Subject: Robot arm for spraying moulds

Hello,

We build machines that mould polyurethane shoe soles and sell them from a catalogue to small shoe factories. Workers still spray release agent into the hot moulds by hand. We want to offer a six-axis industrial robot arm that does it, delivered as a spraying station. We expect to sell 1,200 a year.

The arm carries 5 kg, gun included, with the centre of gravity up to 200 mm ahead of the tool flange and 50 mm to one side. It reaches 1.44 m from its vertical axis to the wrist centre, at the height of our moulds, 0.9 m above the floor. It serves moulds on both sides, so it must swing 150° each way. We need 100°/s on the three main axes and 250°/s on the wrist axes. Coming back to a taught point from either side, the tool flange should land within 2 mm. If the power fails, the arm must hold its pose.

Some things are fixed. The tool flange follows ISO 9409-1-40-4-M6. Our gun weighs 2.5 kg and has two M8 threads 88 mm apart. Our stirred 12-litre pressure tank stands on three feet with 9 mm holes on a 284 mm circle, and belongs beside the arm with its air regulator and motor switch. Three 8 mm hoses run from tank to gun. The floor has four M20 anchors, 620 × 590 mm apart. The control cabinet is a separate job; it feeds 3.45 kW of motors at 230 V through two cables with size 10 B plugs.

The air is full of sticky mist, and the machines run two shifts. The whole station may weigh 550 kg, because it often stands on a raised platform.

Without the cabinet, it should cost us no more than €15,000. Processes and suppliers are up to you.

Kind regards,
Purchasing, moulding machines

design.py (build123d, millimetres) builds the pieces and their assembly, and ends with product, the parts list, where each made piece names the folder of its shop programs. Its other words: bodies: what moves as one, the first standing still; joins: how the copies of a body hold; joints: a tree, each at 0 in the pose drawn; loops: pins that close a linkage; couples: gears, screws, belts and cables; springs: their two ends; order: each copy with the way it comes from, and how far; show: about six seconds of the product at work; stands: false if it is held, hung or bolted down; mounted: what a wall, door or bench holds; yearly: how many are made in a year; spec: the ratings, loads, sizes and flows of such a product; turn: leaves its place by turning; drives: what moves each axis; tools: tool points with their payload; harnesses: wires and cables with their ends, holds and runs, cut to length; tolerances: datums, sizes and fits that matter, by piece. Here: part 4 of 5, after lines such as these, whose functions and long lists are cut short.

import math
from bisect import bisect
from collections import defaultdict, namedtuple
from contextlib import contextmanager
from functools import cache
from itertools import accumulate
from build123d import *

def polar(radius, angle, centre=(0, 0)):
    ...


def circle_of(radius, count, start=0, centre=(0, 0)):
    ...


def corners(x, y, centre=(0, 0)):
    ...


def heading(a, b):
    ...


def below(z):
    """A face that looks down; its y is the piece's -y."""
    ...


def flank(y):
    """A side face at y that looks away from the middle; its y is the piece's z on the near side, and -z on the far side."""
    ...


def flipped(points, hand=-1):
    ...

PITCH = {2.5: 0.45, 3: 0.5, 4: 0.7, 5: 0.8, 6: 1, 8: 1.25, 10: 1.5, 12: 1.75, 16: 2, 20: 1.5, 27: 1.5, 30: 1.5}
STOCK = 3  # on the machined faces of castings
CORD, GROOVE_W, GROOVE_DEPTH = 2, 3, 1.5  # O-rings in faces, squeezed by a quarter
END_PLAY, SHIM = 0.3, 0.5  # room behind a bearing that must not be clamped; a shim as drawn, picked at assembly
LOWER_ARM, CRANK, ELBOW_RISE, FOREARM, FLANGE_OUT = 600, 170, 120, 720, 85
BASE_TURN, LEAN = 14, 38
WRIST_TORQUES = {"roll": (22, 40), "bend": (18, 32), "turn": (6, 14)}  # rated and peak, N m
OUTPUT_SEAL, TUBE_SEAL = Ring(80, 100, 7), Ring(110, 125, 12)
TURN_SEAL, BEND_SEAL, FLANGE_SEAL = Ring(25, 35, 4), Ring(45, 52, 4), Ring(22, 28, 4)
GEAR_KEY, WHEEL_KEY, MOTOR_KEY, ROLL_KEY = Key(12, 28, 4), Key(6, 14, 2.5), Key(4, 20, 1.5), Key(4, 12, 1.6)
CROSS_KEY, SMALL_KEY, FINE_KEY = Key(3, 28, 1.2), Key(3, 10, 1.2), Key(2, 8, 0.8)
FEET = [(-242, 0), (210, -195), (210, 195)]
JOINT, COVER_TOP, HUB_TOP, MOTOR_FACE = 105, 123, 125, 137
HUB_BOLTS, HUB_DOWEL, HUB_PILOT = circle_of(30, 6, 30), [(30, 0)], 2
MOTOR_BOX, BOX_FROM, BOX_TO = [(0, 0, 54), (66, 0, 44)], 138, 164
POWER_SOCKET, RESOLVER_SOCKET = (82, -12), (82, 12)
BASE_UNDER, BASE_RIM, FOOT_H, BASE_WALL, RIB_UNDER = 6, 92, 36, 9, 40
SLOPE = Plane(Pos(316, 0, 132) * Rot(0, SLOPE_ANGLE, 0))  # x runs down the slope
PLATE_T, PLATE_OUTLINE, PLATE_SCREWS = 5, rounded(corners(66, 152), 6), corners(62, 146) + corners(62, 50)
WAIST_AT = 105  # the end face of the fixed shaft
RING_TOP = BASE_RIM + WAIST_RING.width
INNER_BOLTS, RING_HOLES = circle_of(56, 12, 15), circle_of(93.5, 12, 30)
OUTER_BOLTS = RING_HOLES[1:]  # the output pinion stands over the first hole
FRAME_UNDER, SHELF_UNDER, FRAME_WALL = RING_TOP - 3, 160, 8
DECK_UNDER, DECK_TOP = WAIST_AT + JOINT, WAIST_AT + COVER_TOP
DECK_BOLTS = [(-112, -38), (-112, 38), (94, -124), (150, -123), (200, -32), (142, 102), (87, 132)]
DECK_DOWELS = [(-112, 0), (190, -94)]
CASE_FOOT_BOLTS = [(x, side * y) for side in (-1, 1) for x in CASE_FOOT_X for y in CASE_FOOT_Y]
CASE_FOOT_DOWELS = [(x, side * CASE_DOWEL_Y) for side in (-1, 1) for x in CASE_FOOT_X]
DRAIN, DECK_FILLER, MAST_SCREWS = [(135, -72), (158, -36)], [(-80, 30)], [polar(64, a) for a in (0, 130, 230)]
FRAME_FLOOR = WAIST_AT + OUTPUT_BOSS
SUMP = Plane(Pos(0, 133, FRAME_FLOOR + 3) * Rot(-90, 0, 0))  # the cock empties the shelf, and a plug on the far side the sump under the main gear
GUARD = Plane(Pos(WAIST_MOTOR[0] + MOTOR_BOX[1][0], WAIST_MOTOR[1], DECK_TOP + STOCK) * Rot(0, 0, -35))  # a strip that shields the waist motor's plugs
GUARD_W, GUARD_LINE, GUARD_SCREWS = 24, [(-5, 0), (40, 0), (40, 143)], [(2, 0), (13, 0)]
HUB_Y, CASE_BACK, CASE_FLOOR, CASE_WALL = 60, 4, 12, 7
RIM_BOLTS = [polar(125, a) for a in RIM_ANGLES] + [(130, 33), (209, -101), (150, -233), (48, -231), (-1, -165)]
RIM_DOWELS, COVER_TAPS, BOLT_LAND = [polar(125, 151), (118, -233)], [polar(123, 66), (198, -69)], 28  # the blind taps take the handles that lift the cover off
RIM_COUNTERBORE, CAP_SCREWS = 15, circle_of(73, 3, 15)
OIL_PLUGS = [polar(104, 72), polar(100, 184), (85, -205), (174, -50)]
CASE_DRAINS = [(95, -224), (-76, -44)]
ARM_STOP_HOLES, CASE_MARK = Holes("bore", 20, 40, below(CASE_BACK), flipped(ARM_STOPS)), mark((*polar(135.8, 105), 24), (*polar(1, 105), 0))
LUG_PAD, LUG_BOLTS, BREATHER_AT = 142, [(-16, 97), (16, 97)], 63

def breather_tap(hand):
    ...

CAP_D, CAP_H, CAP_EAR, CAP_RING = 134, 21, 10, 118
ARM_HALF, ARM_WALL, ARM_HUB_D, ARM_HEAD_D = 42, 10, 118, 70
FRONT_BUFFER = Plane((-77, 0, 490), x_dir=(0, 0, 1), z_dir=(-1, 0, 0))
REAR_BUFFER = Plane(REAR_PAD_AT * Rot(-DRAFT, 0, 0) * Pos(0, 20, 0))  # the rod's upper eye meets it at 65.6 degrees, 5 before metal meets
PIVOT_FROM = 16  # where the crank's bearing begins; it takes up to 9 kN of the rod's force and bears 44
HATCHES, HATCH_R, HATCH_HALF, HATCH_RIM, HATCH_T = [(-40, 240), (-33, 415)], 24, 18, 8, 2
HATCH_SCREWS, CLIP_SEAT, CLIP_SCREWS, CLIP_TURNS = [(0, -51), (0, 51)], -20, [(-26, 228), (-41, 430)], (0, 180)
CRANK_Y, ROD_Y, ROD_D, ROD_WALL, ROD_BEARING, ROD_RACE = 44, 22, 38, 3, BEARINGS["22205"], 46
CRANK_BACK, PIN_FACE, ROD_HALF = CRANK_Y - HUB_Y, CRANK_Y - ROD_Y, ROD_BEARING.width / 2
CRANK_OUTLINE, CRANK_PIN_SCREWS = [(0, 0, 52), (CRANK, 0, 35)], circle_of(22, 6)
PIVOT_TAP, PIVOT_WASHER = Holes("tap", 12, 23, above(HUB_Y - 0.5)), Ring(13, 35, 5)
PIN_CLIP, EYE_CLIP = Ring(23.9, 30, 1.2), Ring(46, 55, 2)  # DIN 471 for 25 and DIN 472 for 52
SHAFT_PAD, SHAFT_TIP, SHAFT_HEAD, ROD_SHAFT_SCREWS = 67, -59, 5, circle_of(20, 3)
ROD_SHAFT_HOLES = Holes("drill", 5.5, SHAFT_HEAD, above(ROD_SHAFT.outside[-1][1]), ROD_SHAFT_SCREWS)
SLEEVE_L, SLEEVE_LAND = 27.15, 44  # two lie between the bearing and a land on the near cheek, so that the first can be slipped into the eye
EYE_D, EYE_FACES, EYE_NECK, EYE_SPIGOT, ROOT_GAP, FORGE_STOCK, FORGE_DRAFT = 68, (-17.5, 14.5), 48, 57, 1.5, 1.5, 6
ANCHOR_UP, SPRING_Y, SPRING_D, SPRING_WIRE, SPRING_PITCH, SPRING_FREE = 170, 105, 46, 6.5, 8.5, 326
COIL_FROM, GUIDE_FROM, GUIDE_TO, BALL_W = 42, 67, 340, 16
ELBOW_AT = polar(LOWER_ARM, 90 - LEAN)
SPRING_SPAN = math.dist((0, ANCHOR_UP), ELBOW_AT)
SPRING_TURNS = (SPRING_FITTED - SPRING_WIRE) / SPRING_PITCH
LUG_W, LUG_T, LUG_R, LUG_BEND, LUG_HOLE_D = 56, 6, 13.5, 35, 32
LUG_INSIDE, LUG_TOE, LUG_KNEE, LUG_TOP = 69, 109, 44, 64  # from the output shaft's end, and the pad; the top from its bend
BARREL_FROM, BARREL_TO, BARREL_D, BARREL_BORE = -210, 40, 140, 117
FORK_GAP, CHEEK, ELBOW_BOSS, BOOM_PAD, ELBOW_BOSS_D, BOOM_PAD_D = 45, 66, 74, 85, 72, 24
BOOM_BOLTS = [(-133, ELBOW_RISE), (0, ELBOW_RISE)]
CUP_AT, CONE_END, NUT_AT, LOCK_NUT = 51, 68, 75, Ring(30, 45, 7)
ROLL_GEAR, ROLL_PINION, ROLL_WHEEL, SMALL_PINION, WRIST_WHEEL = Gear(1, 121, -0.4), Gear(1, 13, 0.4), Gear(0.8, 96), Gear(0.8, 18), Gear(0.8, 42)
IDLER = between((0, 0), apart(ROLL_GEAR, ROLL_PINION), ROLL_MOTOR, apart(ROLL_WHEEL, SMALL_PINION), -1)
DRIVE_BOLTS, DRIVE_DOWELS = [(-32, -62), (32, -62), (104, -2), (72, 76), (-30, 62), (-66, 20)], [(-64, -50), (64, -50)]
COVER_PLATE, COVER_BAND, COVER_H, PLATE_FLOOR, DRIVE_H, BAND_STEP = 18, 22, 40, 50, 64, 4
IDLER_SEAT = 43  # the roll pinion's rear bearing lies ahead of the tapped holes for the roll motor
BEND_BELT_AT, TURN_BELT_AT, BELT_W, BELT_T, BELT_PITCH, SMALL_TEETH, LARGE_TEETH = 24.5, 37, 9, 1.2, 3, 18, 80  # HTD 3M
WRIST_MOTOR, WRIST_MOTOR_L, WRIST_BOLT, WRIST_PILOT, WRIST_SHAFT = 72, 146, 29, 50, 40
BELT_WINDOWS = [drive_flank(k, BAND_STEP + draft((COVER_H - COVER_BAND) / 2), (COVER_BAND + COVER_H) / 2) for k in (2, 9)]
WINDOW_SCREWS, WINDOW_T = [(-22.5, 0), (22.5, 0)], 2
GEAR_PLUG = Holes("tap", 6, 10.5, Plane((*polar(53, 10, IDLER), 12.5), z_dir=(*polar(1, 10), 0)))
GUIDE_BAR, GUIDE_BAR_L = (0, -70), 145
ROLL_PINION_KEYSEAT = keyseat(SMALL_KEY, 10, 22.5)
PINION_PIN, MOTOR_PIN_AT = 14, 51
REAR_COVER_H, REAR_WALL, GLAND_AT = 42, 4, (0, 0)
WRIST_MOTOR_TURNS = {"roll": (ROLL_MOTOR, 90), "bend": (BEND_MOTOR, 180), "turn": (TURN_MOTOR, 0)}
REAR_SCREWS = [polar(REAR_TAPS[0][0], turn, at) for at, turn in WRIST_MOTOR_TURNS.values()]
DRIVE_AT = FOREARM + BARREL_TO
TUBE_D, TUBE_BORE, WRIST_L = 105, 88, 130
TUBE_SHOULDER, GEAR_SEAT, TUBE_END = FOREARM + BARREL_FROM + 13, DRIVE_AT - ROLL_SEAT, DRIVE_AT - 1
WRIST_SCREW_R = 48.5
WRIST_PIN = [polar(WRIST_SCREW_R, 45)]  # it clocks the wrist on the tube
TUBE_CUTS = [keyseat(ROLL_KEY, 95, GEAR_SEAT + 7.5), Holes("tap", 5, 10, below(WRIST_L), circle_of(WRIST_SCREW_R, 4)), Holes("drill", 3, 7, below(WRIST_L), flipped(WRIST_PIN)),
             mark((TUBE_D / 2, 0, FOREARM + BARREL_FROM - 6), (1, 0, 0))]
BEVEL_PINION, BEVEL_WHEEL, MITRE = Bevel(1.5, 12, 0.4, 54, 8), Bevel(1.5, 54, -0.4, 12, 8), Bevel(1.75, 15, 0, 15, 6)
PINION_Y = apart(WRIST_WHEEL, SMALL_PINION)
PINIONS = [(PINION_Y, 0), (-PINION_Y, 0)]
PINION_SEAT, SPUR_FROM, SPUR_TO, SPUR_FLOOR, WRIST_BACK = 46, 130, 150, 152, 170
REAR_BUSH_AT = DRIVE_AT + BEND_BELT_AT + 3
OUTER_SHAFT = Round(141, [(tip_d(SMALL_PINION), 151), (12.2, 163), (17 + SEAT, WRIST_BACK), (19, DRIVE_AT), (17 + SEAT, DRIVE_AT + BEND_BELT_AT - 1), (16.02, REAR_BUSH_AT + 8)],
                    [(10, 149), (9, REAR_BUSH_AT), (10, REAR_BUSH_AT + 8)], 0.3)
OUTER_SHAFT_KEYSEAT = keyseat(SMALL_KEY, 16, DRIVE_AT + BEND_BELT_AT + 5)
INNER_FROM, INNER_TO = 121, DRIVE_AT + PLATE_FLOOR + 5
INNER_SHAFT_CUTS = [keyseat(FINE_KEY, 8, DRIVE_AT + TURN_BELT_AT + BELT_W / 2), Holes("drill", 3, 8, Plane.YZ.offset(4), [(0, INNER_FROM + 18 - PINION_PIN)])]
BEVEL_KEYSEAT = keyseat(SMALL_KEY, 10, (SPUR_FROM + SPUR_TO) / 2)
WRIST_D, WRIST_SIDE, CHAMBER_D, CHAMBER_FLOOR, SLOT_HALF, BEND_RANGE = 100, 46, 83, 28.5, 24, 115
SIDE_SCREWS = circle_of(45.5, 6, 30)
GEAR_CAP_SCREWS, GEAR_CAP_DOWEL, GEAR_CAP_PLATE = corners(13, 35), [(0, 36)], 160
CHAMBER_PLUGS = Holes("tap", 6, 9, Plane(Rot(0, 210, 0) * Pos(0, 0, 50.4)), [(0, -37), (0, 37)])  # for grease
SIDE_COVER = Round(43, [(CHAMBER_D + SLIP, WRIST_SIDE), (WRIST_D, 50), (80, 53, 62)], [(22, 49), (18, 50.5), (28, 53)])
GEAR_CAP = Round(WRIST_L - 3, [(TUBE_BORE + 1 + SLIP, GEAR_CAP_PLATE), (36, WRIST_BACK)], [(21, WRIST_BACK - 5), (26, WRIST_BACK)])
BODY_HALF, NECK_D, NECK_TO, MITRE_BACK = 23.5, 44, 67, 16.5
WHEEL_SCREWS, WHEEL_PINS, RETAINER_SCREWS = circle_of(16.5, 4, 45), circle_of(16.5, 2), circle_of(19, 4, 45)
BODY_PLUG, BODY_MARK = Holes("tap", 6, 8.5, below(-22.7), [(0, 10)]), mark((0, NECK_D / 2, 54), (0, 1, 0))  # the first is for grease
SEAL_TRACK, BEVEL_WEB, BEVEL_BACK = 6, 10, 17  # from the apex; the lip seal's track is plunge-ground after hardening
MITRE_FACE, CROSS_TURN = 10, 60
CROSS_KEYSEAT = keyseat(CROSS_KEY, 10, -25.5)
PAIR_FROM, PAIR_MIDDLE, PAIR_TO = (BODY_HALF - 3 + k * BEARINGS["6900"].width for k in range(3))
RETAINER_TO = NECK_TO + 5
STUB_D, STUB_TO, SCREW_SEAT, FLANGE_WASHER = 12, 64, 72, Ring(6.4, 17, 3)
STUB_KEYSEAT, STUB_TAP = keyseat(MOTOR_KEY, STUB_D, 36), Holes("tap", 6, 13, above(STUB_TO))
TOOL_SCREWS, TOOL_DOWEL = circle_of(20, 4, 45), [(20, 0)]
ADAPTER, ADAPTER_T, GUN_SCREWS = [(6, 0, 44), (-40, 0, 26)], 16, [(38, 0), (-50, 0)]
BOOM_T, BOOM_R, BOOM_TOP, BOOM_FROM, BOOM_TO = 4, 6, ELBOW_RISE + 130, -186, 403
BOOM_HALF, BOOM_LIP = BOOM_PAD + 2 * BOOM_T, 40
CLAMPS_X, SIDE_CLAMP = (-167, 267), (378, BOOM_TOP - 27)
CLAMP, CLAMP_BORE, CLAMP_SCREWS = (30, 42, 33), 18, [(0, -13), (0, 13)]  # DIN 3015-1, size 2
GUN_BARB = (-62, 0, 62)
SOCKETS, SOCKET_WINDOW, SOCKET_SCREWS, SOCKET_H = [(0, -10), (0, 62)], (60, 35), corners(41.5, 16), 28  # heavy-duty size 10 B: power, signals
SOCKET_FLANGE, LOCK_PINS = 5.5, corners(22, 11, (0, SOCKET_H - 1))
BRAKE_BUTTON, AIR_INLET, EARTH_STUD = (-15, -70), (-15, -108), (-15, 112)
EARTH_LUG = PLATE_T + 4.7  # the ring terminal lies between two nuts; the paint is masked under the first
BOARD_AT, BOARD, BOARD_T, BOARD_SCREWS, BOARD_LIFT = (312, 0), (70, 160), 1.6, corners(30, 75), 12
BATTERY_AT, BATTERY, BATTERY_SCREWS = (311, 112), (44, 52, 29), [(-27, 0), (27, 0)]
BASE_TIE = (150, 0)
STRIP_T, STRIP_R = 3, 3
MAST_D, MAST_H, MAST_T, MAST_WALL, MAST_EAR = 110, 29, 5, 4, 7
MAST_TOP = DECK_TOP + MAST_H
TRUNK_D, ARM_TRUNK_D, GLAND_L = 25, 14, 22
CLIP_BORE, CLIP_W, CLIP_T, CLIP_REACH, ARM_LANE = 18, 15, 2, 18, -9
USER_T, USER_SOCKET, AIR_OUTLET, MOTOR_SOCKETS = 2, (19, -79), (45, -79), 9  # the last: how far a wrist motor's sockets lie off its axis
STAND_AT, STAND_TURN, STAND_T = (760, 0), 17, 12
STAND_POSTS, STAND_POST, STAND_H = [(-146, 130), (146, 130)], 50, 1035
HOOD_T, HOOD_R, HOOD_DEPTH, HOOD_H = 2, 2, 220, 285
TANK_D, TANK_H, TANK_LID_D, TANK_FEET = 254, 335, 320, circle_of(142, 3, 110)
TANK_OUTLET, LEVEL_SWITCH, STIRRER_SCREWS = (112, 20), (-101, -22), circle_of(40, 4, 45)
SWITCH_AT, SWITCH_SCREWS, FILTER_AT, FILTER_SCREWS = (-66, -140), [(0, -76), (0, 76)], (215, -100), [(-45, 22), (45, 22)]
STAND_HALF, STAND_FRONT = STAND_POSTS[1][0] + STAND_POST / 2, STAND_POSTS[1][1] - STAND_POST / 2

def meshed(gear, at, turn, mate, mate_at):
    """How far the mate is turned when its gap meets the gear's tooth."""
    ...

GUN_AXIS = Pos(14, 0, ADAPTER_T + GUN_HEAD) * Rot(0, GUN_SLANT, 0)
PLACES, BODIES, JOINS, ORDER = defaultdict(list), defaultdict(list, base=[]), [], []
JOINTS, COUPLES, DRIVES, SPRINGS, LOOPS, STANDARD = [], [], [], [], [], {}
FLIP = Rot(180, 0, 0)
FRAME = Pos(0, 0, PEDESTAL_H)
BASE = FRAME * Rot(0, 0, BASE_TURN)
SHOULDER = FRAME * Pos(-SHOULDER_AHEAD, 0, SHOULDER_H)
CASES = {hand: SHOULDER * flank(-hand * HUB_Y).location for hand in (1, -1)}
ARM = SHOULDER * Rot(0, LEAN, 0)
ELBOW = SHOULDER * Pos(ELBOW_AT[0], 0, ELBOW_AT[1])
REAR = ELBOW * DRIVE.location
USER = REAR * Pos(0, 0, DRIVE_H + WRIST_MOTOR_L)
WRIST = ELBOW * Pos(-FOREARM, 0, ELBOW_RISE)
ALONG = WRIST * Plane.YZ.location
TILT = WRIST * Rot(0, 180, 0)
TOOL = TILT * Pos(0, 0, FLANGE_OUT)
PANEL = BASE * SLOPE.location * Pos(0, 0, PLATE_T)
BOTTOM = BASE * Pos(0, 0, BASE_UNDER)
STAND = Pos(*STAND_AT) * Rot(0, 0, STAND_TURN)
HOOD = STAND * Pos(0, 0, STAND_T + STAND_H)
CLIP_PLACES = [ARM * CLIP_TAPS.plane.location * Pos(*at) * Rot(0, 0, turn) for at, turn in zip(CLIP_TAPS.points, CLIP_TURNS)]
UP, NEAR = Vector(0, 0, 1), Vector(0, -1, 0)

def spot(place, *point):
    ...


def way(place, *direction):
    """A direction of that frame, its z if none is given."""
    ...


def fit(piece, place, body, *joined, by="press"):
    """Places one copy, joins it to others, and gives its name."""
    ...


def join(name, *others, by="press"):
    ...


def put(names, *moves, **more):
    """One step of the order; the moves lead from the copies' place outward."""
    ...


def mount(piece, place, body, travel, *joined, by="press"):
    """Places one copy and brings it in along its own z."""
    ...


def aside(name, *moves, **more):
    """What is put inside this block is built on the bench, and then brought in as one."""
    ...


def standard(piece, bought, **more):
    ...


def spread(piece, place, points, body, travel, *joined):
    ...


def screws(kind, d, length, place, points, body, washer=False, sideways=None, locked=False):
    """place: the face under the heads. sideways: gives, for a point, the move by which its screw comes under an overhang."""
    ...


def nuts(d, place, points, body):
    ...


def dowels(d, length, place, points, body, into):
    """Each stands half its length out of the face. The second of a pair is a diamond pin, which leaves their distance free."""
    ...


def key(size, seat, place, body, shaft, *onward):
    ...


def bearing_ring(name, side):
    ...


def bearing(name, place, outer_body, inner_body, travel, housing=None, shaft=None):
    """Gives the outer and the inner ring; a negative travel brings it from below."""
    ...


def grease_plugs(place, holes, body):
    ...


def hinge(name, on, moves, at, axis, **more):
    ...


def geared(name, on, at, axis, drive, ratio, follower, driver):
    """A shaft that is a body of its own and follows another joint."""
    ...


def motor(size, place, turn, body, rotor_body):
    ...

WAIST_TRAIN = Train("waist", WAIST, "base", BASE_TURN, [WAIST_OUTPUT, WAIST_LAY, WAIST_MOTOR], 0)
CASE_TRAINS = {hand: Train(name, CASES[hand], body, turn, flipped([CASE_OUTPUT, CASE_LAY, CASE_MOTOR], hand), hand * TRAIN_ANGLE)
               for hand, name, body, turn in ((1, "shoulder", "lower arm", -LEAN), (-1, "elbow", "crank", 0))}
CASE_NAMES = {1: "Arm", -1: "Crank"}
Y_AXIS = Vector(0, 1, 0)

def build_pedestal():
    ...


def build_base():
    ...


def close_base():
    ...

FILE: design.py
def build_waist():
    put([fit("Waist bearing inner ring", BASE * Pos(0, 0, BASE_RIM), "base"), fit("Waist bearing outer ring", FRAME * Pos(0, 0, BASE_RIM), "frame")], UP * 120)
    screws("Cap screw", 8, 30, BASE * Pos(0, 0, RING_TOP - 8.6), INNER_BOLTS, "base")
    with aside("frame", UP * 150):
        frame = put(fit("Turning frame", FRAME, "frame"))
        WAIST_TRAIN.fit_case_bearings(frame)
        mount("Output seal", FRAME * Pos(0, 0, FRAME_FLOOR - OUTPUT_SEAL.width), "frame", 100, frame)
        dowels(8, 20, FRAME * Pos(0, 0, DECK_UNDER), DECK_DOWELS, "frame", frame)
        mount("Drain cock", FRAME * Pos(*DRAIN[0], SHELF_UNDER + 1) * Rot(0, 0, 235) * FLIP, "frame", 60)
        mount("Oil plug", FRAME * Pos(*DRAIN[1], SHELF_UNDER + 1) * FLIP, "frame", 60)
        mount("Oil plug", FRAME * SUMP.location, "frame", 30)
    screws("Cap screw", 8, 25, FRAME * Pos(0, 0, FRAME_FLOOR - 9), OUTER_BOLTS, "frame", locked=True)  # with sealant under their heads, which lie in the oil
    WAIST_TRAIN.fit_pinions()
    with aside("deck", UP * 60):
        deck = put(fit("Frame deck", FRAME, "frame"))
        WAIST_TRAIN.fit_cover_bearings(deck)
        mount("Output seal", FRAME * Pos(0, 0, DECK_TOP) * FLIP, "frame", -30, deck)
        dowels(8, 20, FRAME * Pos(0, 0, DECK_TOP), CASE_FOOT_DOWELS, "frame", deck)
        for hand, name in CASE_NAMES.items():
            with aside(f"{name.lower()} case", UP * 40):
                case, back = put(fit(f"{name} gear case", CASES[hand], "frame")), CASES[hand] * below(CASE_BACK).location
                mount("Output seal", CASES[hand] * Pos(0, 0, CASE_BACK), "frame", 130, case)
                mount(bearing_ring("32916", "outer"), CASES[hand] * Pos(0, 0, CASE_FLOOR), "frame", 130, case)
                CASE_TRAINS[hand].fit_case_bearings(case)
                dowels(8, 20, CASES[hand] * Pos(0, 0, JOINT), flipped(RIM_DOWELS, hand), "frame", case)
                spread("Oil plug", back, flipped(CASE_DRAINS, -hand), "frame", 30)
                for at in ARM_STOP_HOLES.points * (hand > 0):
                    pin = mount(standard("Dowel 20x60", "ISO2338 20x60"), back * Pos(*at, -ARM_STOP_HOLES.depth), "frame", 60, case)
                    mount("Stop sleeve", back * Pos(*at), "frame", 30, pin)
        screws("Cap screw", 10, 35, FRAME * Pos(0, 0, DECK_UNDER) * FLIP, CASE_FOOT_BOLTS, "frame")
    screws("Cap screw", 10, 30, FRAME * Pos(0, 0, DECK_TOP + STOCK - 6), DECK_BOLTS, "frame")
    spread("Oil plug", FRAME * Pos(0, 0, DECK_TOP), DECK_FILLER, "frame", 30)
    with aside("mast", UP * 60, Vector(-400, 0, 0)):
        put(fit("Waist cap", FRAME * Pos(0, 0, DECK_TOP), "frame"))  # on flange sealant
        through_wall("Mast gland", FRAME * Pos(0, 0, MAST_TOP), "frame", 32, MAST_T)
    screws("Cap screw", 5, 16, FRAME * Pos(0, 0, DECK_TOP + MAST_EAR), MAST_SCREWS, "frame", locked=True)
    mount("Cable guard", FRAME * GUARD.location, "frame", 40)
    screws("Button screw", 5, 10, FRAME * GUARD.offset(STRIP_T).location, GUARD_SCREWS, "frame", locked=True)
    WAIST_TRAIN.fit_motor(UP, 1)
    hinge("waist", "base", "frame", spot(FRAME, 0, 0, WAIST_AT), UP, range=[BASE_TURN - 170, BASE_TURN + 170])


def through_wall(piece, place, body, thread, wall):
    name = mount(piece, place, body, 50)
    mount(standard(f"Panel nut M{thread}", f"lock nut M{thread} x 1.5", material="brass C360", finish="nickel", threads=[thread_of(False, thread, 0, 4, pitch=1.5)]), place * Pos(0, 0, -wall) * FLIP, body, 40)
    return name


def thread_of(male, d, z0, z1, at=(0, 0), pitch=None):
    return {"male": male, "d": d, "pitch": pitch or PITCH[d], "from": [*at, z0], "to": [*at, z1]}


def build_shoulder():
    with aside("lower arm", way(ARM) * 400):
        arm = put(fit("Lower arm", ARM, "lower arm"))
        for piece, seat in (("Rubber buffer", FRONT_BUFFER), ("Rear buffer", REAR_BUFFER)):
            mount(piece, ARM * seat.location, "lower arm", 40)
        stub = SHOULDER * flank(ROD_Y).location
        with aside("crank", Y_AXIS * 60):
            crank = put(fit("Crank", CASES[-1], "crank"))
            pin = mount("Pivot pin", stub * Pos(0, 0, -ROD_Y), "crank", -40, crank)
            bearing("22205", SHOULDER * flank(PIVOT_FROM).location, "lower arm", "crank", -50, arm, pin)
            mount("Crank pin", stub * Pos(CRANK, 0), "crank", -40)
            screws("Cap screw", 6, 16, CASES[-1] * Pos(CRANK, 0, HUB_PILOT - 8), CRANK_PIN_SCREWS, "crank", locked=True)
    mount("Pivot washer", CASES[-1], "crank", 130)
    screws("Cap screw", 12, 25, CASES[-1] * Pos(0, 0, PIVOT_WASHER.width), [(0, 0)], "crank", locked=True)
    for hand, train in CASE_TRAINS.items():
        place = CASES[hand]
        train.fit_pinions()
        with aside(f"{train.name} cover", train.out * 60):
            cover = put(fit(f"{CASE_NAMES[hand]} case cover", place, "frame"))
            train.fit_cover_bearings(cover)
            mount(bearing_ring("32916", "outer"), place * Pos(0, 0, HUB_TOP) * FLIP, "frame", -60, cover)
        screws("Cap screw", 8, 25, place * Pos(0, 0, COVER_TOP - 9), flipped(RIM_BOLTS, hand), "frame")
        cap = place * Pos(0, 0, HUB_TOP) * Rot(0, 0, (hand - 1) * heading((0, 0), CAP_SCREWS[0]))
        with aside(f"{train.name} cap", train.out * 40):
            put(fit("Hub cap", cap, "frame"))
            mount("Cap shim", cap, "frame", -20)  # it sets the preload of the two taper roller bearings
            mount("Cap ring", cap * Pos(0, 0, GROOVE_DEPTH - CORD / 2), "frame", -20)
        screws("Cap screw", 6, 20, cap * Pos(0, 0, CAP_EAR), CAP_SCREWS, "frame")
        spread("Oil plug", place * Pos(0, 0, COVER_TOP - 1), flipped(OIL_PLUGS, hand), "frame", 30)
        mount("Breather", place * breather_tap(hand).plane.location, "frame", 30)
        train.fit_motor(Y_AXIS, -1)
    # The ranges are the robot's own; where the supply stand is in the way, a safety-rated zone in the controller must keep the arm off it, and the measuring board's circuit for that has yet to be designed
    hinge("shoulder", "frame", "lower arm", SHOULDER.position, Y_AXIS, range=[-70 - LEAN, 70 - LEAN])
    hinge("elbow", "frame", "crank", spot(SHOULDER, 0, HUB_Y, 0), Y_AXIS, range=[-70, 65], after={"shoulder": -LEAN})


ROLL_TURN = meshed(ROLL_GEAR, (0, 0), 0, ROLL_PINION, IDLER)
PINION_TURN = 180 / BEVEL_PINION.teeth
SHAFT_TURNS = [meshed(WRIST_WHEEL, at, PINION_TURN, SMALL_PINION, (0, 0)) for at in PINIONS]


def pinned(piece, place, body, shaft, travel, pin_at):
    """A pinion, slid onto the shaft's end and cross-pinned."""
    pinion = mount(piece, place, body, travel)
    mount("Cross pin", place * Plane.YZ.location * Pos(0, pin_at, -6), body, 20, pinion, shaft)
    return pinion


def build_wrist():
    """Gives the spur wheels of axes 5 and 6, and the ring that carries the outer drive shaft."""
    fork, sides, pinions, wheels = put(fit("Wrist housing", WRIST, "forearm")), {"bend": 1, "turn": -1}, {}, {}
    grease_plugs(WRIST, CHAMBER_PLUGS, "forearm")
    shafts = {name: ALONG * Pos(side * PINION_Y, 0) * Rot(0, 0, PINION_TURN) for name, side in sides.items()}
    for name, place in shafts.items():
        body = f"{name} pinion"
        with aside(body, way(ALONG) * 130):
            pinions[name] = put(fit("Bevel pinion", place, body))
            mount("Depth shim", place * Pos(0, 0, PINION_SEAT - SHIM), body, 130)  # it brings the pinion's apex onto the bend axis
            bearing("6001", place * Pos(0, 0, PINION_SEAT), "forearm", body, 130, fork, pinions[name])
            key(SMALL_KEY, BEVEL_KEYSEAT, place, body, pinions[name])
            wheels[name] = put(fit("Wrist spur wheel", place * (Pos(0, 0, SPUR_FROM) if name == "turn" else Pos(0, 0, SPUR_TO) * FLIP), body, pinions[name]), way(ALONG) * 40)
            mount("Pinion shim", place * Pos(0, 0, SPUR_FLOOR - SHIM), body, 20)  # it takes up the end play
    dowels(3, 12, ALONG * Pos(0, 0, GEAR_CAP.start), GEAR_CAP_DOWEL, "forearm", fork)
    with aside("wrist cap", way(ALONG) * 50):
        cap = put(fit("Wrist gear cap", ALONG, "forearm"))
        for name, place in shafts.items():
            bearing("688", place * Pos(0, 0, SPUR_FLOOR), "forearm", f"{name} pinion", -40, cap, pinions[name])
        ring = bearing("6803", ALONG * Pos(0, 0, WRIST_BACK - 5), "forearm", "bend shaft", 20, cap)[1]
    screws("Cap screw", 4, 40, ALONG * Pos(0, 0, GEAR_CAP_PLATE), GEAR_CAP_SCREWS, "forearm")
    near, far = (TILT * flank(side).location * Pos(0, 0, -1) for side in (-1, 1))
    with aside("tilting body", way(TILT) * 90):
        body = put(fit("Tilting body", TILT, "wrist"))
        grease_plugs(TILT, BODY_PLUG, "wrist")
        with aside("flange mitre", way(TILT) * 80):
            driven = put(fit("Flange mitre", TILT, "flange"))
            mount("Mitre shim", TILT * Pos(0, 0, MITRE_BACK - SHIM), "flange", 60)  # it sets the mesh
            bearing("6804", TILT * Pos(0, 0, MITRE_BACK), "wrist", "flange", 60, body, driven)
            mount("Flange shim", TILT * Pos(0, 0, BODY_HALF), "flange", 60)  # it sets the preload
            key(MOTOR_KEY, STUB_KEYSEAT, TILT, "flange", driven)
        mount("Neck spacer", TILT, "wrist", 60)
        outer = bearing("6804", TILT * Pos(0, 0, NECK_TO - 7), "wrist", "flange", 20, body)[1]
        with aside("retainer", way(TILT) * 20):
            mount("Flange seal", TILT * Pos(0, 0, RETAINER_TO) * FLIP, "wrist", -20, put(fit("Bearing retainer", TILT, "wrist")))
        screws("Cap screw", 3, 12, TILT * Pos(0, 0, RETAINER_TO), RETAINER_SCREWS, "wrist", locked=True)
        mount("Tool flange", TILT, "flange", 80, driven, outer)
        mount("Flange washer", TILT * Pos(0, 0, SCREW_SEAT), "flange", 20)
        screws("Button screw", 6, 20, TILT * Pos(0, 0, SCREW_SEAT + FLANGE_WASHER.width), [(0, 0)], "flange", locked=True)
    cross = near * Rot(0, 0, CROSS_TURN)
    with aside("cross shaft", way(near) * 120):
        shaft = put(fit("Cross shaft", cross * FLIP, "cross shaft"))
        key(CROSS_KEY, CROSS_KEYSEAT, cross * FLIP, "cross shaft", shaft)
        mitre = mount("Mitre gear", cross, "cross mitre", 50)
        bearing("6804", near * Pos(0, 0, MITRE_BACK), "wrist", "cross mitre", 50, body, mitre)
    mount("Turn seal", near * Pos(0, 0, CHAMBER_FLOOR - TURN_SEAL.width), "forearm", 40, fork)
    # Shim moved from one side of the turn wheel to the other sets its mesh; from one end of the cross shaft to the other, the bend wheel's
    mount("Hub shim", near * Pos(0, 0, BODY_HALF), "cross shaft", 40)
    crowns = {"turn": mount("Turn bevel wheel", cross * Pos(0, 0, PINION_Y), "cross shaft", 40, shaft)}
    mount("Bend seal", far * Pos(0, 0, CHAMBER_FLOOR - BEND_SEAL.width), "forearm", 40, fork)
    with aside("bend wheel", way(far) * 50):
        crowns["bend"] = put(fit("Bend bevel wheel", far * Pos(0, 0, PINION_Y), "wrist"))
        bearing("6900", far * Pos(0, 0, PAIR_MIDDLE), "wrist", "cross shaft", -30, crowns["bend"], shaft)
        join(bearing("6900", far * Pos(0, 0, PAIR_FROM), "wrist", "cross shaft", -30, body, shaft)[0], crowns["bend"])
    spread("Cross pin", far * Pos(0, 0, BODY_HALF - 6), WHEEL_PINS, "wrist", 40, body, crowns["bend"])
    screws("Cap screw", 4, 20, far * Pos(0, 0, PINION_Y + BEVEL_BACK - 4.3), WHEEL_SCREWS, "wrist", locked=True)
    mount("Cross spacer", far, "cross shaft", 40)
    for place in (near, far):
        mount("Cross shim", place * Pos(0, 0, SIDE_COVER.start - SHIM), "cross shaft", 20)
        with aside("near side cover" if place is near else "far side cover", way(place) * 30):
            cover = put(fit("Wrist side cover", place, "forearm"))
            bearing("6900", place * Pos(0, 0, SIDE_COVER.start), "forearm", "cross shaft", -20, cover, shaft)
            mount("Sealing cap", place * Pos(0, 0, 50.5), "forearm", 20, cover)
        screws("Countersunk screw", 3, 10, place * Pos(0, 0, 50), SIDE_SCREWS, "forearm")
    hinge("bend", "forearm", "wrist", WRIST.position, Y_AXIS, range=[90 - BEND_RANGE, 90 + BEND_RANGE], after={"shoulder": 0, "elbow": 0, "turn": 0})
    hinge("turn", "wrist", "flange", spot(TILT, 0, 0, NECK_TO), way(TILT), range=[-300, 300], after={"shoulder": 0, "elbow": 0, "bend": 90})
    geared("cross mitre", "wrist", spot(near, 0, 0, MITRE_BACK + 3), way(near), "turn", -1, mitre, driven)
    hinge("cross shaft", "forearm", "cross shaft", WRIST.position, way(near))
    # The key ties the cross shaft to its mitre gear, so that it turns with both the bend and the turn.
    LOOPS.append({"between": ["cross shaft", "cross mitre"], "at": spot(cross, 5, 0, MITRE_BACK), "axis": way(near)})
    for name, drive in (("bend", "bend"), ("turn", "cross shaft")):
        geared(f"{name} pinion", "forearm", spot(shafts[name], 0, 0, 50), way(ALONG), drive, -BEVEL_WHEEL.teeth / BEVEL_PINION.teeth, pinions[name], crowns[name])
    return wheels, ring


def build_forearm():
    back, idler = way(REAR), REAR * Pos(*IDLER) * Rot(0, 0, ROLL_TURN)
    outer, inner = (ALONG * Rot(0, 0, turn) for turn in SHAFT_TURNS)
    housing = put(fit("Elbow housing", ELBOW, "housing"))
    mount("Roll shim", ALONG * Pos(0, 0, GEAR_SEAT - 13 - SHIM), "housing", 220)  # picked to give the tube's two bearings a light preload
    rings = [bearing("61820", ALONG * Pos(0, 0, z), "housing", "forearm", travel, housing)[1] for z, travel in ((TUBE_SHOULDER, -60), (GEAR_SEAT - 13, 220))]
    mount("Tube seal", ALONG * Pos(0, 0, FOREARM + BARREL_FROM), "housing", -30, housing)
    with aside("tube", back * -280):
        pipe = put(fit("Forearm tube", ALONG, "forearm", *rings))
        mount("Seal sleeve", ALONG, "forearm", 280, pipe)
        key(ROLL_KEY, TUBE_CUTS[0], ALONG, "forearm", pipe)
    roll_gear = mount("Roll gear", REAR, "forearm", 220, pipe)
    mount("Circlip", ALONG * Pos(0, 0, GEAR_SEAT + 15), "forearm", 20, pipe, by="snap")
    dowels(6, 16, REAR, DRIVE_DOWELS, "housing", housing)
    with aside("gear cover", back * 220):
        cover = put(fit("Roll gear cover", REAR, "housing"))
        ring = bearing("6900", idler, "housing", "roll idler", -20, cover)[1]
        roll_pinion = mount("Roll pinion", idler, "roll idler", -80, ring)
        key(SMALL_KEY, ROLL_PINION_KEYSEAT, idler, "roll idler", roll_pinion, back * 120)
        ring = bearing("6803", REAR, "housing", "bend shaft", -20, cover)[1]  # with rubbing seals, which keep the grease from the belts
        grease_plugs(REAR, GEAR_PLUG, "housing")
    roll_wheel = mount("Roll wheel", idler, "roll idler", 200, roll_pinion)
    dowels(6, 16, REAR * Pos(0, 0, COVER_PLATE), DRIVE_DOWELS, "housing", cover)
    belt_housing = mount("Belt housing", REAR, "housing", 200)  # on flange sealant
    with aside("drive shafts", back * -720):
        shafts = {"bend": put(fit("Outer drive shaft", outer, "bend shaft", ring))}
        for z, travel in ((OUTER_SHAFT.start, -20), (REAR_BUSH_AT, 20)):
            mount("Shaft bush", outer * Pos(0, 0, z), "bend shaft", travel, shafts["bend"])
        with aside("inner shaft", back * -720):
            shafts["turn"] = put(fit("Inner drive shaft", inner, "turn shaft"))
            small = {"bend": shafts["bend"], "turn": pinned("Small pinion", inner * Pos(0, 0, INNER_FROM + 18) * FLIP, "turn shaft", shafts["turn"], 30, PINION_PIN)}
    pulleys, levels = {}, {"bend": BEND_BELT_AT, "turn": TURN_BELT_AT}
    # The turn pulley slides onto its ground bar, and is fixed with retaining compound
    for name, place, size, seat, by in (("bend", outer, SMALL_KEY, OUTER_SHAFT_KEYSEAT, "press"), ("turn", inner, FINE_KEY, INNER_SHAFT_CUTS[0], "glue")):
        key(size, seat, place, f"{name} shaft", shafts[name])
        pulleys[name] = mount(f"{name.title()} pulley", place * Pos(0, 0, DRIVE_AT + levels[name]), f"{name} shaft", 200, shafts[name], by=by)
        mount("Toothed belt", REAR * Pos(0, 0, levels[name]) * Rot(0, 0, heading((0, 0), WRIST_MOTOR_TURNS[name][0])), "housing", 200)
    mount("Pulley spacer", REAR, "turn shaft", 200)
    dowels(6, 16, REAR * Pos(0, 0, COVER_H), DRIVE_DOWELS, "housing", belt_housing)
    with aside("motor plate", back * 200):
        plate = put(fit("Motor plate", REAR, "housing"))
        bearing("688", REAR * Pos(0, 0, PLATE_FLOOR), "housing", "turn shaft", -30, plate, shafts["turn"])
        bearing("688", idler * Pos(0, 0, IDLER_SEAT), "housing", "roll idler", -30, plate, roll_pinion)
    screws("Cap screw", 6, 65, REAR * Pos(0, 0, DRIVE_H - 11), DRIVE_BOLTS, "housing")
    clock = mount("Cross pin", ALONG * Pos(*WRIST_PIN[0], WRIST_L - 6), "forearm", -20, pipe)
    with aside("wrist", back * -80):
        wheels, ring = build_wrist()
    join(ring, shafts["bend"])
    join(clock, "Wrist housing-1")
    screws("Cap screw", 5, 20, ALONG * Pos(0, 0, WRIST_L - 12) * FLIP, circle_of(WRIST_SCREW_R, 4), "forearm", sideways=lambda p: p)
    hinge("roll", "housing", "forearm", spot(ELBOW, -90, 0, ELBOW_RISE), back, range=[-150, 150])
    geared("roll idler", "housing", idler.position, back, "roll", -ROLL_GEAR.teeth / ROLL_PINION.teeth, roll_pinion, roll_gear)
    for name, (at, turn) in WRIST_MOTOR_TURNS.items():
        place, body = REAR * Pos(*at, DRIVE_H) * Rot(0, 0, turn), f"{name} rotor"
        phase = meshed(ROLL_WHEEL, IDLER, ROLL_TURN, SMALL_PINION, at) if name == "roll" else -90
        with aside(f"{name} motor", back * 200):
            stator, rotor = motor("Wrist", place, phase - turn, "housing", body)
            if name == "roll":
                pinion = pinned("Roll motor pinion", REAR * Pos(*at) * Rot(0, 0, phase), body, rotor, -60, MOTOR_PIN_AT)
                geared(body, "housing", place.position, back, "roll idler", -ROLL_WHEEL.teeth / SMALL_PINION.teeth, pinion, roll_wheel)
            else:
                pulley = mount("Motor pulley", REAR * Pos(*at, levels[name]), body, -50)
                screws("Set screw", 3, 5, REAR * Pos(*at, levels[name]) * Plane.YZ.offset(8.4).location, [(0, BELT_W + 4.5)], body, locked=True)
                geared(f"{name} shaft", "forearm", REAR.position, back, f"{name} pinion", -WRIST_WHEEL.teeth / SMALL_PINION.teeth, small[name], wheels[name])
                hinge(body, "housing", body, place.position, back)
                COUPLES.append({"follows": body, "drive": f"{name} shaft", "between": [pulley, pulleys[name]], "belt": f"Toothed belt-{list(levels).index(name) + 1}"})
        screws("Cap screw", 5, 16, place * Pos(0, 0, 8), corners(WRIST_BOLT, WRIST_BOLT), "housing")
        rated, peak = WRIST_TORQUES[name]
        # Motor and gearing could give 32 N m and 80 at the peak; each drive's current limit is set to these torques, which the last gears bear
        DRIVES.append({"joint": name, "by": [stator, rotor], "rated": rated, "peak": peak, "speed": 280, "brake": True, **{"roll": {}, "bend": {"with": "roll"}, "turn": {"with": "bend"}}[name]})
    for window in BELT_WINDOWS:
        mount("Belt cover", REAR * window.location, "housing", 20)
        screws("Button screw", 3, 8, REAR * window.offset(WINDOW_T).location, WINDOW_SCREWS, "housing")
    bar = REAR * Pos(*GUIDE_BAR, DRIVE_H)
    mount("Guide bar", bar, "housing", 200)
    mount(standard("Washer M5", "ISO7089 M5"), bar * Pos(0, 0, GUIDE_BAR_L), "housing", 20)
    with aside("user plate", back * 60):
        put(fit("User plate", USER, "housing"))
        for piece, at in (("User socket", USER_SOCKET), ("Air bulkhead", AIR_OUTLET)):
            through_wall(piece, USER * Pos(*at, USER_T), "housing", 16, USER_T)
    screws("Cap screw", 5, 10, USER * Pos(0, 0, USER_T), [GUIDE_BAR], "housing", locked=True)


def build_elbow():
    with aside("forearm", way(ARM) * 200):
        build_forearm()
    for side in (-1, 1):
        place = ELBOW * flank(side).location * Pos(0, 0, -1)
        mount("Inner elbow seal", place * Pos(0, 0, FORK_GAP + 0.5), "housing", 60, "Elbow housing-1")
        spindle = mount("Elbow spindle", place, "lower arm", 80)
        bearing("32006", place * Pos(0, 0, CUP_AT), "housing", "lower arm", 80, "Elbow housing-1", spindle)
        mount("Seal ring", place, "lower arm", 60)
        mount("Outer elbow seal", place * Pos(0, 0, ELBOW_BOSS - 0.5) * FLIP, "housing", -60, "Elbow housing-1")
        mount("Lock nut", place * Pos(0, 0, NUT_AT), "lower arm", 60)  # it sets the preload; spindle and nut go in with thread lock
    hinge("elbow pivot", "lower arm", "housing", ELBOW.position, Y_AXIS)
    link = SHOULDER * Pos(CRANK, ROD_Y, 0) * Rot(0, LEAN, 0)
    with aside("parallel rod", NEAR * 32, Vector(40, 0, -12), Vector(360, 0, 0)):
        pipe = put(fit("Rod tube", link, "rod"))
        ends = [link * Pos(0, 0, z) * Rot(0, turn, 0) * Rot(-90, 0, 0) for z, turn in ((0, -90), (LOWER_ARM, 90))]
        eyes, rings = [put(fit("Rod eye", end, "rod", pipe, by="weld"), way(end, -30, 0, 0)) for end in ends], []  # MAG, in a fixture
        for end, eye, body in zip(ends, eyes, ("crank", "housing")):
            rings.append(bearing("22205", end * Pos(0, 0, -ROD_HALF), "rod", body, -40, eye)[1])
            mount("Eye circlip", end * Pos(0, 0, -ROD_HALF - EYE_CLIP.width), "rod", -20, eye, by="snap")
    join(rings[0], "Crank pin-1")
    mount("Pin circlip", ends[0] * Pos(0, 0, -ROD_HALF - PIN_CLIP.width), "crank", -20, "Crank pin-1", by="snap")
    mount("Eye cap", ends[0] * Pos(0, 0, EYE_FACES[0]), "rod", -20, eyes[0])
    upper = ELBOW * flank(ROD_Y).location * Pos(CRANK, 0)
    put(fit("Rod sleeve", upper * Pos(0, 0, -ROD_HALF - SLEEVE_L), "housing"), NEAR * 12, Vector(60, 0, -12))
    put(fit("Rod sleeve", upper * Pos(0, 0, -ROD_HALF - 2 * SLEEVE_L), "housing"), Vector(60, 0, -12))
    mount("Rod shaft", upper, "housing", 140, rings[1])
    screws("Cap screw", 5, 16, upper * ROD_SHAFT_HOLES.plane.location, ROD_SHAFT_SCREWS, "housing", locked=True)
    hinge("rod pivot", "crank", "rod", link.position, Y_AXIS)
    LOOPS.append({"between": ["rod", "housing"], "at": ends[1].position, "axis": Y_AXIS})


def build_springs():
    slant = 90 - heading((0, ANCHOR_UP), ELBOW_AT)
    for hand, name in ((1, "near"), (-1, "far")):
        case, bodies = CASES[hand], [f"{name} spring tube", f"{name} spring rod"]
        lug = case * Pos(0, hand * LUG_PAD, 0) * Rot(0, 0, 90 - 90 * hand)
        low = SHOULDER * Pos(0, -hand * SPRING_Y, ANCHOR_UP) * Rot(0, slant, 0)
        ends, plugs = [low, low * Pos(0, 0, SPRING_SPAN) * FLIP], []
        with aside(f"{name} spring", way(case) * 100):
            coil = put(fit("Balancing spring", low * Pos(0, 0, COIL_FROM), bodies[0]))
            for end, body, level, guide, carrier in zip(ends, bodies, ("Lower", "Upper"), ("Guide tube", "Guide rod"), ("frame", "lower arm")):
                with aside(body, way(end) * -6 * SPRING_PITCH, way(end) * -270, lead=SPRING_PITCH, at=end.position):
                    plugs.append(put(fit(f"{level} spring plug", end * Rot(0, 0, -360 * SPRING_TURNS * len(plugs)), body)))
                    mount(guide, end, body, 30, plugs[-1], by="weld")  # TIG
                    with aside(f"{body} end", way(end) * -40):
                        put([fit("Rod end", end, body), fit("Rod end ball", end * Rot(90, 0, 0), carrier)])
                        mount("Jam nut", end * Pos(0, 0, 24), body, 40)
        join(coil, plugs[0])
        screws("Cap screw", 8, 12, ELBOW * flank(-hand * (SPRING_Y + BALL_W / 2)).location, [(0, 0)], "lower arm", washer=True, locked=True)
        put(fit("Lifting lug", lug, "frame"), UP * 100)
        screws("Hex bolt", 8, 20, lug * flank(LUG_T).location, flipped(LUG_BOLTS), "frame", sideways=lambda p: (0, -60), locked=True)
        anchor = case * Pos(0, hand * ANCHOR_UP, SPRING_Y - HUB_Y)
        put(fit("Spacer ring", anchor * Pos(0, 0, BALL_W / 2), "frame"), Vector(-60, 0, 0))
        screws("Hex bolt", 12, 55, case * Pos(0, hand * ANCHOR_UP, LUG_INSIDE + LUG_T), [(0, 0)], "frame", locked=True)
        nuts(12, anchor * Pos(0, 0, -BALL_W / 2) * FLIP, [(0, 0)], "frame")
        hinge(f"{name} spring pivot", "frame", bodies[0], low.position, Y_AXIS)
        JOINTS.append({"name": f"{name} spring guide", "type": "slide", "on": bodies[0], "moves": bodies[1], "at": spot(low, 0, 0, SPRING_SPAN / 2), "axis": way(low), "range": [-50, 90]})
        LOOPS.append({"between": [bodies[1], "lower arm"], "at": ends[1].position, "axis": Y_AXIS})
        SPRINGS.append({"copy": coil, "from": [bodies[0], spot(ends[0], 0, 0, COIL_FROM)], "to": [bodies[1], spot(ends[1], 0, 0, COIL_FROM)]})


def close_arm():
    for clip, at in zip(CLIP_PLACES, flipped(HATCHES)):
        mount("Harness clip", clip, "lower arm", 90)
        screws("Cap screw", 6, 12, clip * Pos(0, 0, CLIP_T), [(0, 0)], "lower arm", locked=True)
        hatch = ARM * flank(ARM_HALF).location * Pos(*at)
        mount("Hatch cover", hatch, "lower arm", 20)
        screws("Button screw", 5, 10, hatch * Pos(0, 0, HATCH_T), HATCH_SCREWS, "lower arm", locked=True)


def close_up():
    with aside("connector plate", way(PANEL) * 60):
        put(fit("Connector plate", BASE * SLOPE.location, "base"))
        for at in SOCKETS:
            housing = mount("Socket housing", PANEL * Pos(*at), "base", 30)
            screws("Cap screw", 4, 10, PANEL * Pos(*at, SOCKET_FLANGE), SOCKET_SCREWS, "base")
            mount("Socket insert", PANEL * Pos(*at), "base", 40, housing)
        for piece, at in (("Brake button", BRAKE_BUTTON), ("Air bulkhead", AIR_INLET)):
            through_wall(piece, PANEL * Pos(*at), "base", 16, PLATE_T)
        mount("Earth stud", PANEL * Pos(*EARTH_STUD), "base", 30)
        for depth in (PLATE_T, EARTH_LUG + 1):
            nuts(5, PANEL * Pos(*EARTH_STUD, -depth) * FLIP, [(0, 0)], "base")
    screws("Button screw", 5, 12, PANEL, PLATE_SCREWS, "base")
    for k, at in enumerate(SOCKETS):
        hood = mount("Plug hood", PANEL * Pos(*at), "base", 40)
        for clip in (PANEL * Pos(*at) * Rot(0, 0, turn) for turn in (0, 180)):
            put(fit("Locking clip", clip, "base", hood, f"Socket housing-{k + 1}", by="clamp"), way(clip, 40, 0, 0))
    cover = USER * Pos(0, 0, USER_T)
    with aside("rear cover", way(REAR) * 60):
        put(fit("Rear cover", cover, "housing"))
        through_wall("Rear gland", cover * Pos(*GLAND_AT, REAR_COVER_H), "housing", 25, REAR_WALL)
    screws("Cap screw", 5, 20, cover * Pos(0, 0, REAR_COVER_H - 30), REAR_SCREWS, "housing")

CLAMP_PLACES = [ELBOW * Pos(x, 0, BOOM_TOP) for x in CLAMPS_X] + [ELBOW * flank(-BOOM_HALF).location * Pos(*SIDE_CLAMP) * Rot(0, 0, 90)]
SWITCH = HOOD * Plane.XZ.offset(-STAND_FRONT - STAND_POST).location * Pos(*SWITCH_AT)
FILTER = HOOD * Plane((-STAND_HALF - HOOD_T, *FILTER_AT), x_dir=(0, -1, 0), z_dir=(-1, 0, 0)).location
TANK = STAND * Pos(0, 0, STAND_T)


def add_spraying_equipment():
    with aside("boom", UP * 250):
        boom = put(fit("Hose boom", ELBOW, "housing"))
        put([fit("Boom cheek", ELBOW * Plane.XZ.offset(y).location, "housing", boom, by="weld") for y in (BOOM_PAD, -BOOM_PAD - BOOM_T)], UP * -60)  # TIG
        for place in CLAMP_PLACES:
            mount("Hose clamp", place, "housing", 30)
            screws("Cap screw", 6, 40, place * Pos(0, 0, 27), CLAMP_SCREWS, "housing", locked=True)
            nuts(6, place * Pos(0, 0, -BOOM_T) * FLIP, CLAMP_SCREWS, "housing")
    for side in (-1, 1):
        screws("Hex bolt", 8, 20, ELBOW * flank(side * (BOOM_PAD + BOOM_T)).location, flipped(BOOM_BOLTS, -side), "housing", washer=True, locked=True)
    with aside("adapter", way(TOOL) * 30):
        dowels(6, 16, TOOL * FLIP * Pos(0, 0, -1), TOOL_DOWEL, "flange", put(fit("Gun adapter", TOOL, "flange")))
    screws("Cap screw", 6, 16, TOOL * Pos(0, 0, ADAPTER_T - 8), TOOL_SCREWS, "flange", locked=True)
    put([fit(piece, TOOL, "flange") for piece in ("Spray gun", "Gun shroud", "Gun nozzle")] + [fit("Spray lance", TOOL * GUN_AXIS, "flange")], way(TOOL) * 30)
    screws("Hex bolt", 8, 25, TOOL * FLIP, GUN_SCREWS, "flange", sideways=lambda p: (0, 80))
    with aside("stand", Vector(500, 0, 0)):
        plate = put(fit("Stand plate", STAND, "base"))
        posts = put([fit("Stand post", TANK * Pos(*p), "base", plate, by="weld") for p in STAND_POSTS], UP * 50)  # MAG
        put(fit("Stand panel", HOOD * Plane.XZ.offset(-STAND_FRONT - STAND_POST - HOOD_T).location, "base", *posts, by="weld"), way(STAND, 0, 50, 0))
        mount("Stand hood", HOOD, "base", 300, *posts, by="weld")
        for piece, place, points in (("Motor switch", SWITCH, SWITCH_SCREWS), ("Filter regulator", FILTER, FILTER_SCREWS)):
            mount(piece, place, "base", 60)
            screws("Button screw", 5, 10, place * Pos(0, 0, 3), points, "base")
            nuts(5, place * Pos(0, 0, -HOOD_T) * FLIP, flipped(points), "base")
    lid = TANK * Pos(0, 0, TANK_H + 12)
    with aside("tank", UP * 10, way(STAND, 0, -700, 0)):
        put(fit("Pressure tank", TANK, "base"))
        mount("Stirrer motor", lid, "base", 300)
        screws("Hex bolt", 6, 16, lid * Pos(0, 0, 7), STIRRER_SCREWS, "base", sideways=lambda p: (4 * p[0], 4 * p[1]))
        mount("Level switch", lid * Pos(*LEVEL_SWITCH), "base", 640)
    screws("Hex bolt", 8, 16, TANK * Pos(0, 0, 5), TANK_FEET, "base", sideways=lambda p: p)


def build_all():
    """The robot is built and wired on a trestle, with its base open below, and goes onto the pedestal whole."""
    build_pedestal()
    with aside("robot", UP * 100):
        for stage in (build_base, build_waist, build_shoulder, build_elbow, close_arm, build_springs, close_base, close_up):
            stage()
    screws("Hex bolt", 16, 60, BASE * Pos(0, 0, FOOT_H), FEET, "base", washer=True, sideways=lambda p: (2 * p[0], 2 * p[1]))
    add_spraying_equipment()


build_all()


# ---------------------------------------------------------------- wiring
# All rails come from the cabinet, whose two stop chains drop the motor contactors and the brake supply:
#   230 V three-phase from six servo drives, power socket: 3.2 A (7 A peak) to motors 1 to 3, 1 A (2.5 A peak) to motors 4 to 6, each with its earth
#   24 V 3 A for the brakes, power socket: 0.6 A to each main brake, 0.3 A to each wrist brake; the button on the base releases them by hand
#   24 V 0.3 A for the measuring board, signal socket; the board charges the 7.2 V battery, reads each resolver and thermistor through a
#   screened cable of twisted pairs, and answers by RS-422 through another, which keeps away from the power wires; the screens meet the base at the board
#   12 user wires of 24 V 0.25 A, signal socket, and air at 8 bar, to the plate behind the elbow
#   24 V 0.5 A for the valves on the tank, which work the gun, and for the level switch, by cables of their own
#   The base is earthed from the power socket's leading earth contact, by the stud beside the signal socket; frame and elbow housing each by the three earth wires of their motors.
# The stirrer takes 400 V 0.4 A and its earth from the mains, through the motor protection switch on the stand.

RESOLVER_CORES = ("white", "brown", "green", "yellow", "grey", "pink", "blue", "red", "black", "violet", "orange", "light blue")
LINK_NETS = ("+24V", "GND", "TXP", "TXN", "RXP", "RXN", "PTC0", "PTC6", "SCREEN")
WAIST_LOOP = [(90, -35, 22), (40, -125, 22), (-60, -135, 22), (-135, -60, 22), (-145, 45, 18), (-95, 115, 14), (-30, 95, 14), (-6, 38, 28), (0, 6, 66), (0, -3, 120)]
POWER_WIRE = "0.75 mm2 PTFE flex 600 V"
MOTOR_LEADS = {"motor 1": 435, "resolver 1": 440, "motor 2": 390, "resolver 2": 410, "motor 3": 390, "resolver 3": 385}


def resolver_nets(n):
    bank = "AB"[n > 3]
    return f"EXC{bank}P", f"EXC{bank}N", f"SIN{n}", "VMID", f"COS{n}", "VMID", f"PTC{n - 1}", f"PTC{n}", "SCREEN"


def paired_cable(start, end, nets, first_amps):
    """Four twisted pairs in a screen, whose drain wire has a contact of its own."""
    return {"kind": "4x2x0.14 screened twisted-pair robot cable", "d": 4.6, "from": start, "to": end,
            "cores": [[net, str(k), str(k), colour, first_amps if k < 3 else 0.02] for k, (net, colour) in enumerate(zip(nets, (*RESOLVER_CORES[:8], "screen")), 1)]}


def port(copy, by, place, at, out, **more):
    return {"on": copy, "by": by, "at": spot(place, *at), "out": way(place, *out), **more}


def hold(how, copy, place, at, along, **more):
    return {how: copy, "at": spot(place, *at), "along": way(place, *along), **more}


def lead(place, *points):
    return [spot(place, *p) for p in points]


def socket_end(k):
    return port(f"Socket housing-{k + 1}", "heavy-duty 42", PANEL, (*SOCKETS[k], 4), (0, 0, -1), drawn=f"Socket insert-{k + 1}", row=way(PANEL, 1, 0, 0), amps=10, keyed="coding pins", fitted_in_place=True)


def robot_harness():
    ends = {"power": socket_end(0), "signal": socket_end(1), "link": {"board": "Measuring board-1", "ref": "J7"},
            "button": port("Brake button-1", "solder", PANEL, (*BRAKE_BUTTON, -PLATE_T - 22), (0, 0, -1), row=way(PANEL, 1, 0, 0), pitch=5),
            "earth": port("Earth stud-1", "ring M5", PANEL, (*EARTH_STUD, -EARTH_LUG), (1, 0, 0), row=-way(PANEL)),
            "air in": port("Air bulkhead-2", "fitting", PANEL, (*AIR_INLET, -PLATE_T - 16), (0, 0, -1)),
            "air out": port("Air bulkhead-1", "fitting", PLACES["Air bulkhead"][0], (0, 0, -PLATE_T - 16), (0, 0, -1)),
            "user": port("User socket-1", "mould", PLACES["User socket"][0], (0, 0, -PLATE_T - 12), (0, 0, -1), fitted_in_place=True)}
    holds = {"base tie": hold("tie", "Tie mount-1", BOTTOM, (*BASE_TIE, 7.5 + TRUNK_D / 2), (-1, 0, 0), after="@bottom"),
             "mast": hold("by", "Mast gland-1", FRAME, (0, 0, MAST_TOP + 10), (0, 0, 1)),
             **{name: hold("by", f"Harness clip-{k}", CLIP_PLACES[k - 1], (-CLIP_REACH, 0, CLIP_BORE / 2 + CLIP_T - 0.2), (0, -1, 0), after=f"Harness clip-{k}")
                for k, name in enumerate(("arm low", "arm high"), 1)},
             "bar front": hold("tie", "Guide bar-1", ELBOW, (120, -6, 35), (1, 0, 0)),
             "bar rear": hold("tie", "Guide bar-1", ELBOW, (205, -9, 41), (1, 0, 0)),
             "rear gland": hold("by", "Rear gland-1", PLACES["Rear gland"][0], (0, 0, 10), (0, 0, -1), after="@rear cover")}
    runs = [*({"via": [name, free, "base tie"], "cover": "sleeve"} for name, free in (("power", 255), ("signal", 265))), ["signal", 150, "link"],
            ["button", 260, "base tie"], ["air in", 255, "base tie"], ["earth", 290, "base tie"],
            # Here the conductors lie greased and loose in a braid, which rolls on the foil and in the funnel. That takes a sixth of the twisting torque,
            # so the twist spreads over the whole run: 180 degrees a metre each way, and 200 under the gland, where the stiffest cable bears 346
            {"via": ["base tie", 950, *lead(BASE, *WAIST_LOOP), "mast"], "cover": "braid"},
            {"via": ["mast", 537, *lead(FRAME, (-12, ARM_LANE, 330), (-125, ARM_LANE, 450)), *lead(ARM, (-28, ARM_LANE, 80)), "arm low", 205, "arm high",
                     298, *lead(ARM, (-8, -6, 585)), *lead(ELBOW, (50, -6, 24)), "bar front"], "cover": "braid"},
            ["bar front", 118, *lead(ELBOW, (175, 14, 41)), "user"], ["bar front", 126, *lead(ELBOW, (145, 3, 37), (170, 26, 44), (200, 42, 43)), "air out"],
            {"via": ["bar front", 86, "bar rear", 455, *lead(ELBOW, (254, -12, 33), (310, -8, 8), (385, -5, -24), (432, -3, 25), (415, -1, 85), (370, 0, 114)), "rear gland"], "cover": "sleeve"}]
    wires = [["RELEASE_24V", "power.37", "button.1", "AWG20 red", 2.7], ["RELEASE", "power.38", "button.2", "AWG20 white", 2.7], ["PE", "power.PE", "earth.1", "2.5 mm2 green-yellow"]]
    cables = [{"kind": "12x0.14 robot cable", "from": "signal", "to": "user", "cores": [[f"USER{k}", str(12 + k), str(k), colour, 0.25] for k, colour in enumerate(RESOLVER_CORES, 1)]},
              {"kind": "PU hose", "d": 8, "from": "air in", "to": "air out"}, paired_cable("signal", "link", LINK_NETS, 0.3)]
    for n in range(1, 7):
        power, resolver, main = f"motor {n}", f"resolver {n}", n <= 3
        stator, place = (f"Main motor stator-{n}", PLACES["Main motor stator"][n - 1]) if main else (f"Wrist motor stator-{n - 3}", PLACES["Wrist motor stator"][n - 4])
        if main:
            for name, plug, (x, y) in ((power, "M17 7", POWER_SOCKET), (resolver, "M12 12", RESOLVER_SOCKET)):
                ends[name] = port(stator, plug, place, (x, y, BOX_FROM), (0, 0, -1), fitted_in_place=True, keyed="lead length")
                side = {1: 1, 2: -1, 3: 1}[n]
                route = (lead(FRAME, (25, 4 + y / 3, 340), (75, 22 + y / 3, 300), (150, 24 + y / 3, 252), (208, y - 6, 268)) if n == 1 else
                         lead(FRAME, (22, -4 * side, 325 + y / 3), (44, 22 * side, 296 + y / 3)) + lead(place, (x, y / 3, CASE_BACK - MOTOR_FACE), (x, y / 3, COVER_TOP - MOTOR_FACE)))
                runs.append({"via": ["mast", MOTOR_LEADS[name], *route, name], **({"cover": "sleeve"} if name == power else {})})
        else:
            side = -1 if n == 5 else 1
            for name, plug, y in ((power, "Micro-Fit 2x3", -9 * side), (resolver, "Micro-Fit 2x5", 9 * side)):
                ends[name] = port(stator, plug, place, (3, y, WRIST_MOTOR_L + 7.5), (-1, 0, 0), row=way(place, 0, 1, 0), fitted_in_place=True, keyed="lead length")
                runs.append(["rear gland", 85 if name == power else 76, name])
        ends[f"input {n}"] = {"board": "Measuring board-1", "ref": f"J{n}", "keyed": "lead length"}
        runs.append([f"input {n}", 145 if n in (1, 6) else 130, "base tie"])
        amps, brake_amps = (3.2, 0.6) if main else (1, 0.3)
        cores = [(f"U{n}", f"{POWER_WIRE} black", amps), (f"V{n}", f"{POWER_WIRE} brown", amps), (f"W{n}", f"{POWER_WIRE} grey", amps), ("PE", f"{POWER_WIRE} green-yellow", 0),
                 (f"BRAKE{n}", "AWG24 flex red", brake_amps), ("BRAKE_0V", "AWG24 flex blue", brake_amps)]
        wires += [[net, f"power.{6 * (n - 1) + k}", f"{power}.{k}", kind, current] for k, (net, kind, current) in enumerate(cores, 1)]
        cables.append(paired_cable(f"input {n}", resolver, resolver_nets(n), 0.03))
    return {"name": "Robot", "after": "@parallel rod", "ends": ends, "holds": holds, "runs": runs, "wires": wires, "cables": cables}


def single_line(name, start, end, via, *cables, holds=None, **run):
    return {"name": name, "ends": {"a": start, "b": end}, "holds": holds or {}, "runs": [{"via": ["a", *via, "b"], **run}], "cables": [{**cable, "from": "a", "to": "b"} for cable in cables]}


def open_end(place, at, out):
    return {"by": "open", "at": spot(place, *at), "out": way(place, *out)}


BATTERY_LEAD = {"name": "Battery", "after": "Tie mount-1", "runs": [["cell", 75, "board"]],
                "ends": {"cell": port("Backup battery-1", "lead", BOTTOM, (BATTERY_AT[0] + 14, BATTERY_AT[1] - 12, BOARD_LIFT + BATTERY[2]), (0, 0, 1), row=way(BOTTOM, 1, 0, 0), pitch=3),
                         "board": {"board": "Measuring board-1", "ref": "J8"}},
                "wires": [["VBAT", "cell.1", "board.1", "AWG24 red", 0.1], ["GND", "cell.2", "board.2", "AWG24 black", 0.1]]}
CABINET_CABLES = [single_line(f"Cabinet {name}", port(f"Plug hood-{k + 1}", "mould", PANEL, (60, y, SOCKET_H + 50), (1, 0, 0)), open_end(Pos(), (x, 600, d / 2), (0, -1, 0)),
                              [free, *lead(Pos(), (x - 110, 240, 170), (x - 30, 420, 30))], {"kind": f"grey {name} cable", "d": d, "amps": amps})
                  for k, ((_, y), name, d, amps, x, free) in enumerate(zip(SOCKETS, ("power", "signal"), (15, 10), (3.2, 0.3), (645, 615), (690, 630)))]
# The slack for the waist's swing hangs behind the tank
HOSE_SLACK = lead(TANK, (35, 110, 450), (5, 215, 340), (-5, 300, 180), (35, 320, 70), (95, 270, 70), (112, 215, 200), (104, 145, 400), (150, 60, 560), (158, 20, 720), (95, -5, 960))
SPRAY_HOSES = single_line("Spray hoses", port("Pressure tank-1", "fitting", TANK, (*polar(22, 130, TANK_OUTLET), 465), (*polar(1, 130), 0)), port("Spray gun-1", "fitting", TOOL, GUN_BARB, (-1, 0, 0)),
                          [2170, *HOSE_SLACK, "side", 195, "rear", 430, "front", 1045, *lead(ELBOW, (-285, 70, 200), (-275, 110, 0), (-340, 70, -50), (-540, 20, -10))],
                          *[{"kind": f"{colour} PU hose", "d": 8} for colour in ("blue", "red", "blue")], cover="white spiral",
                          holds={name: hold("by", f"Hose clamp-{k + 1}", CLAMP_PLACES[k], (0, 0, CLAMP[2] / 2), (1, 0, 0)) for k, name in enumerate(("front", "rear", "side"))})
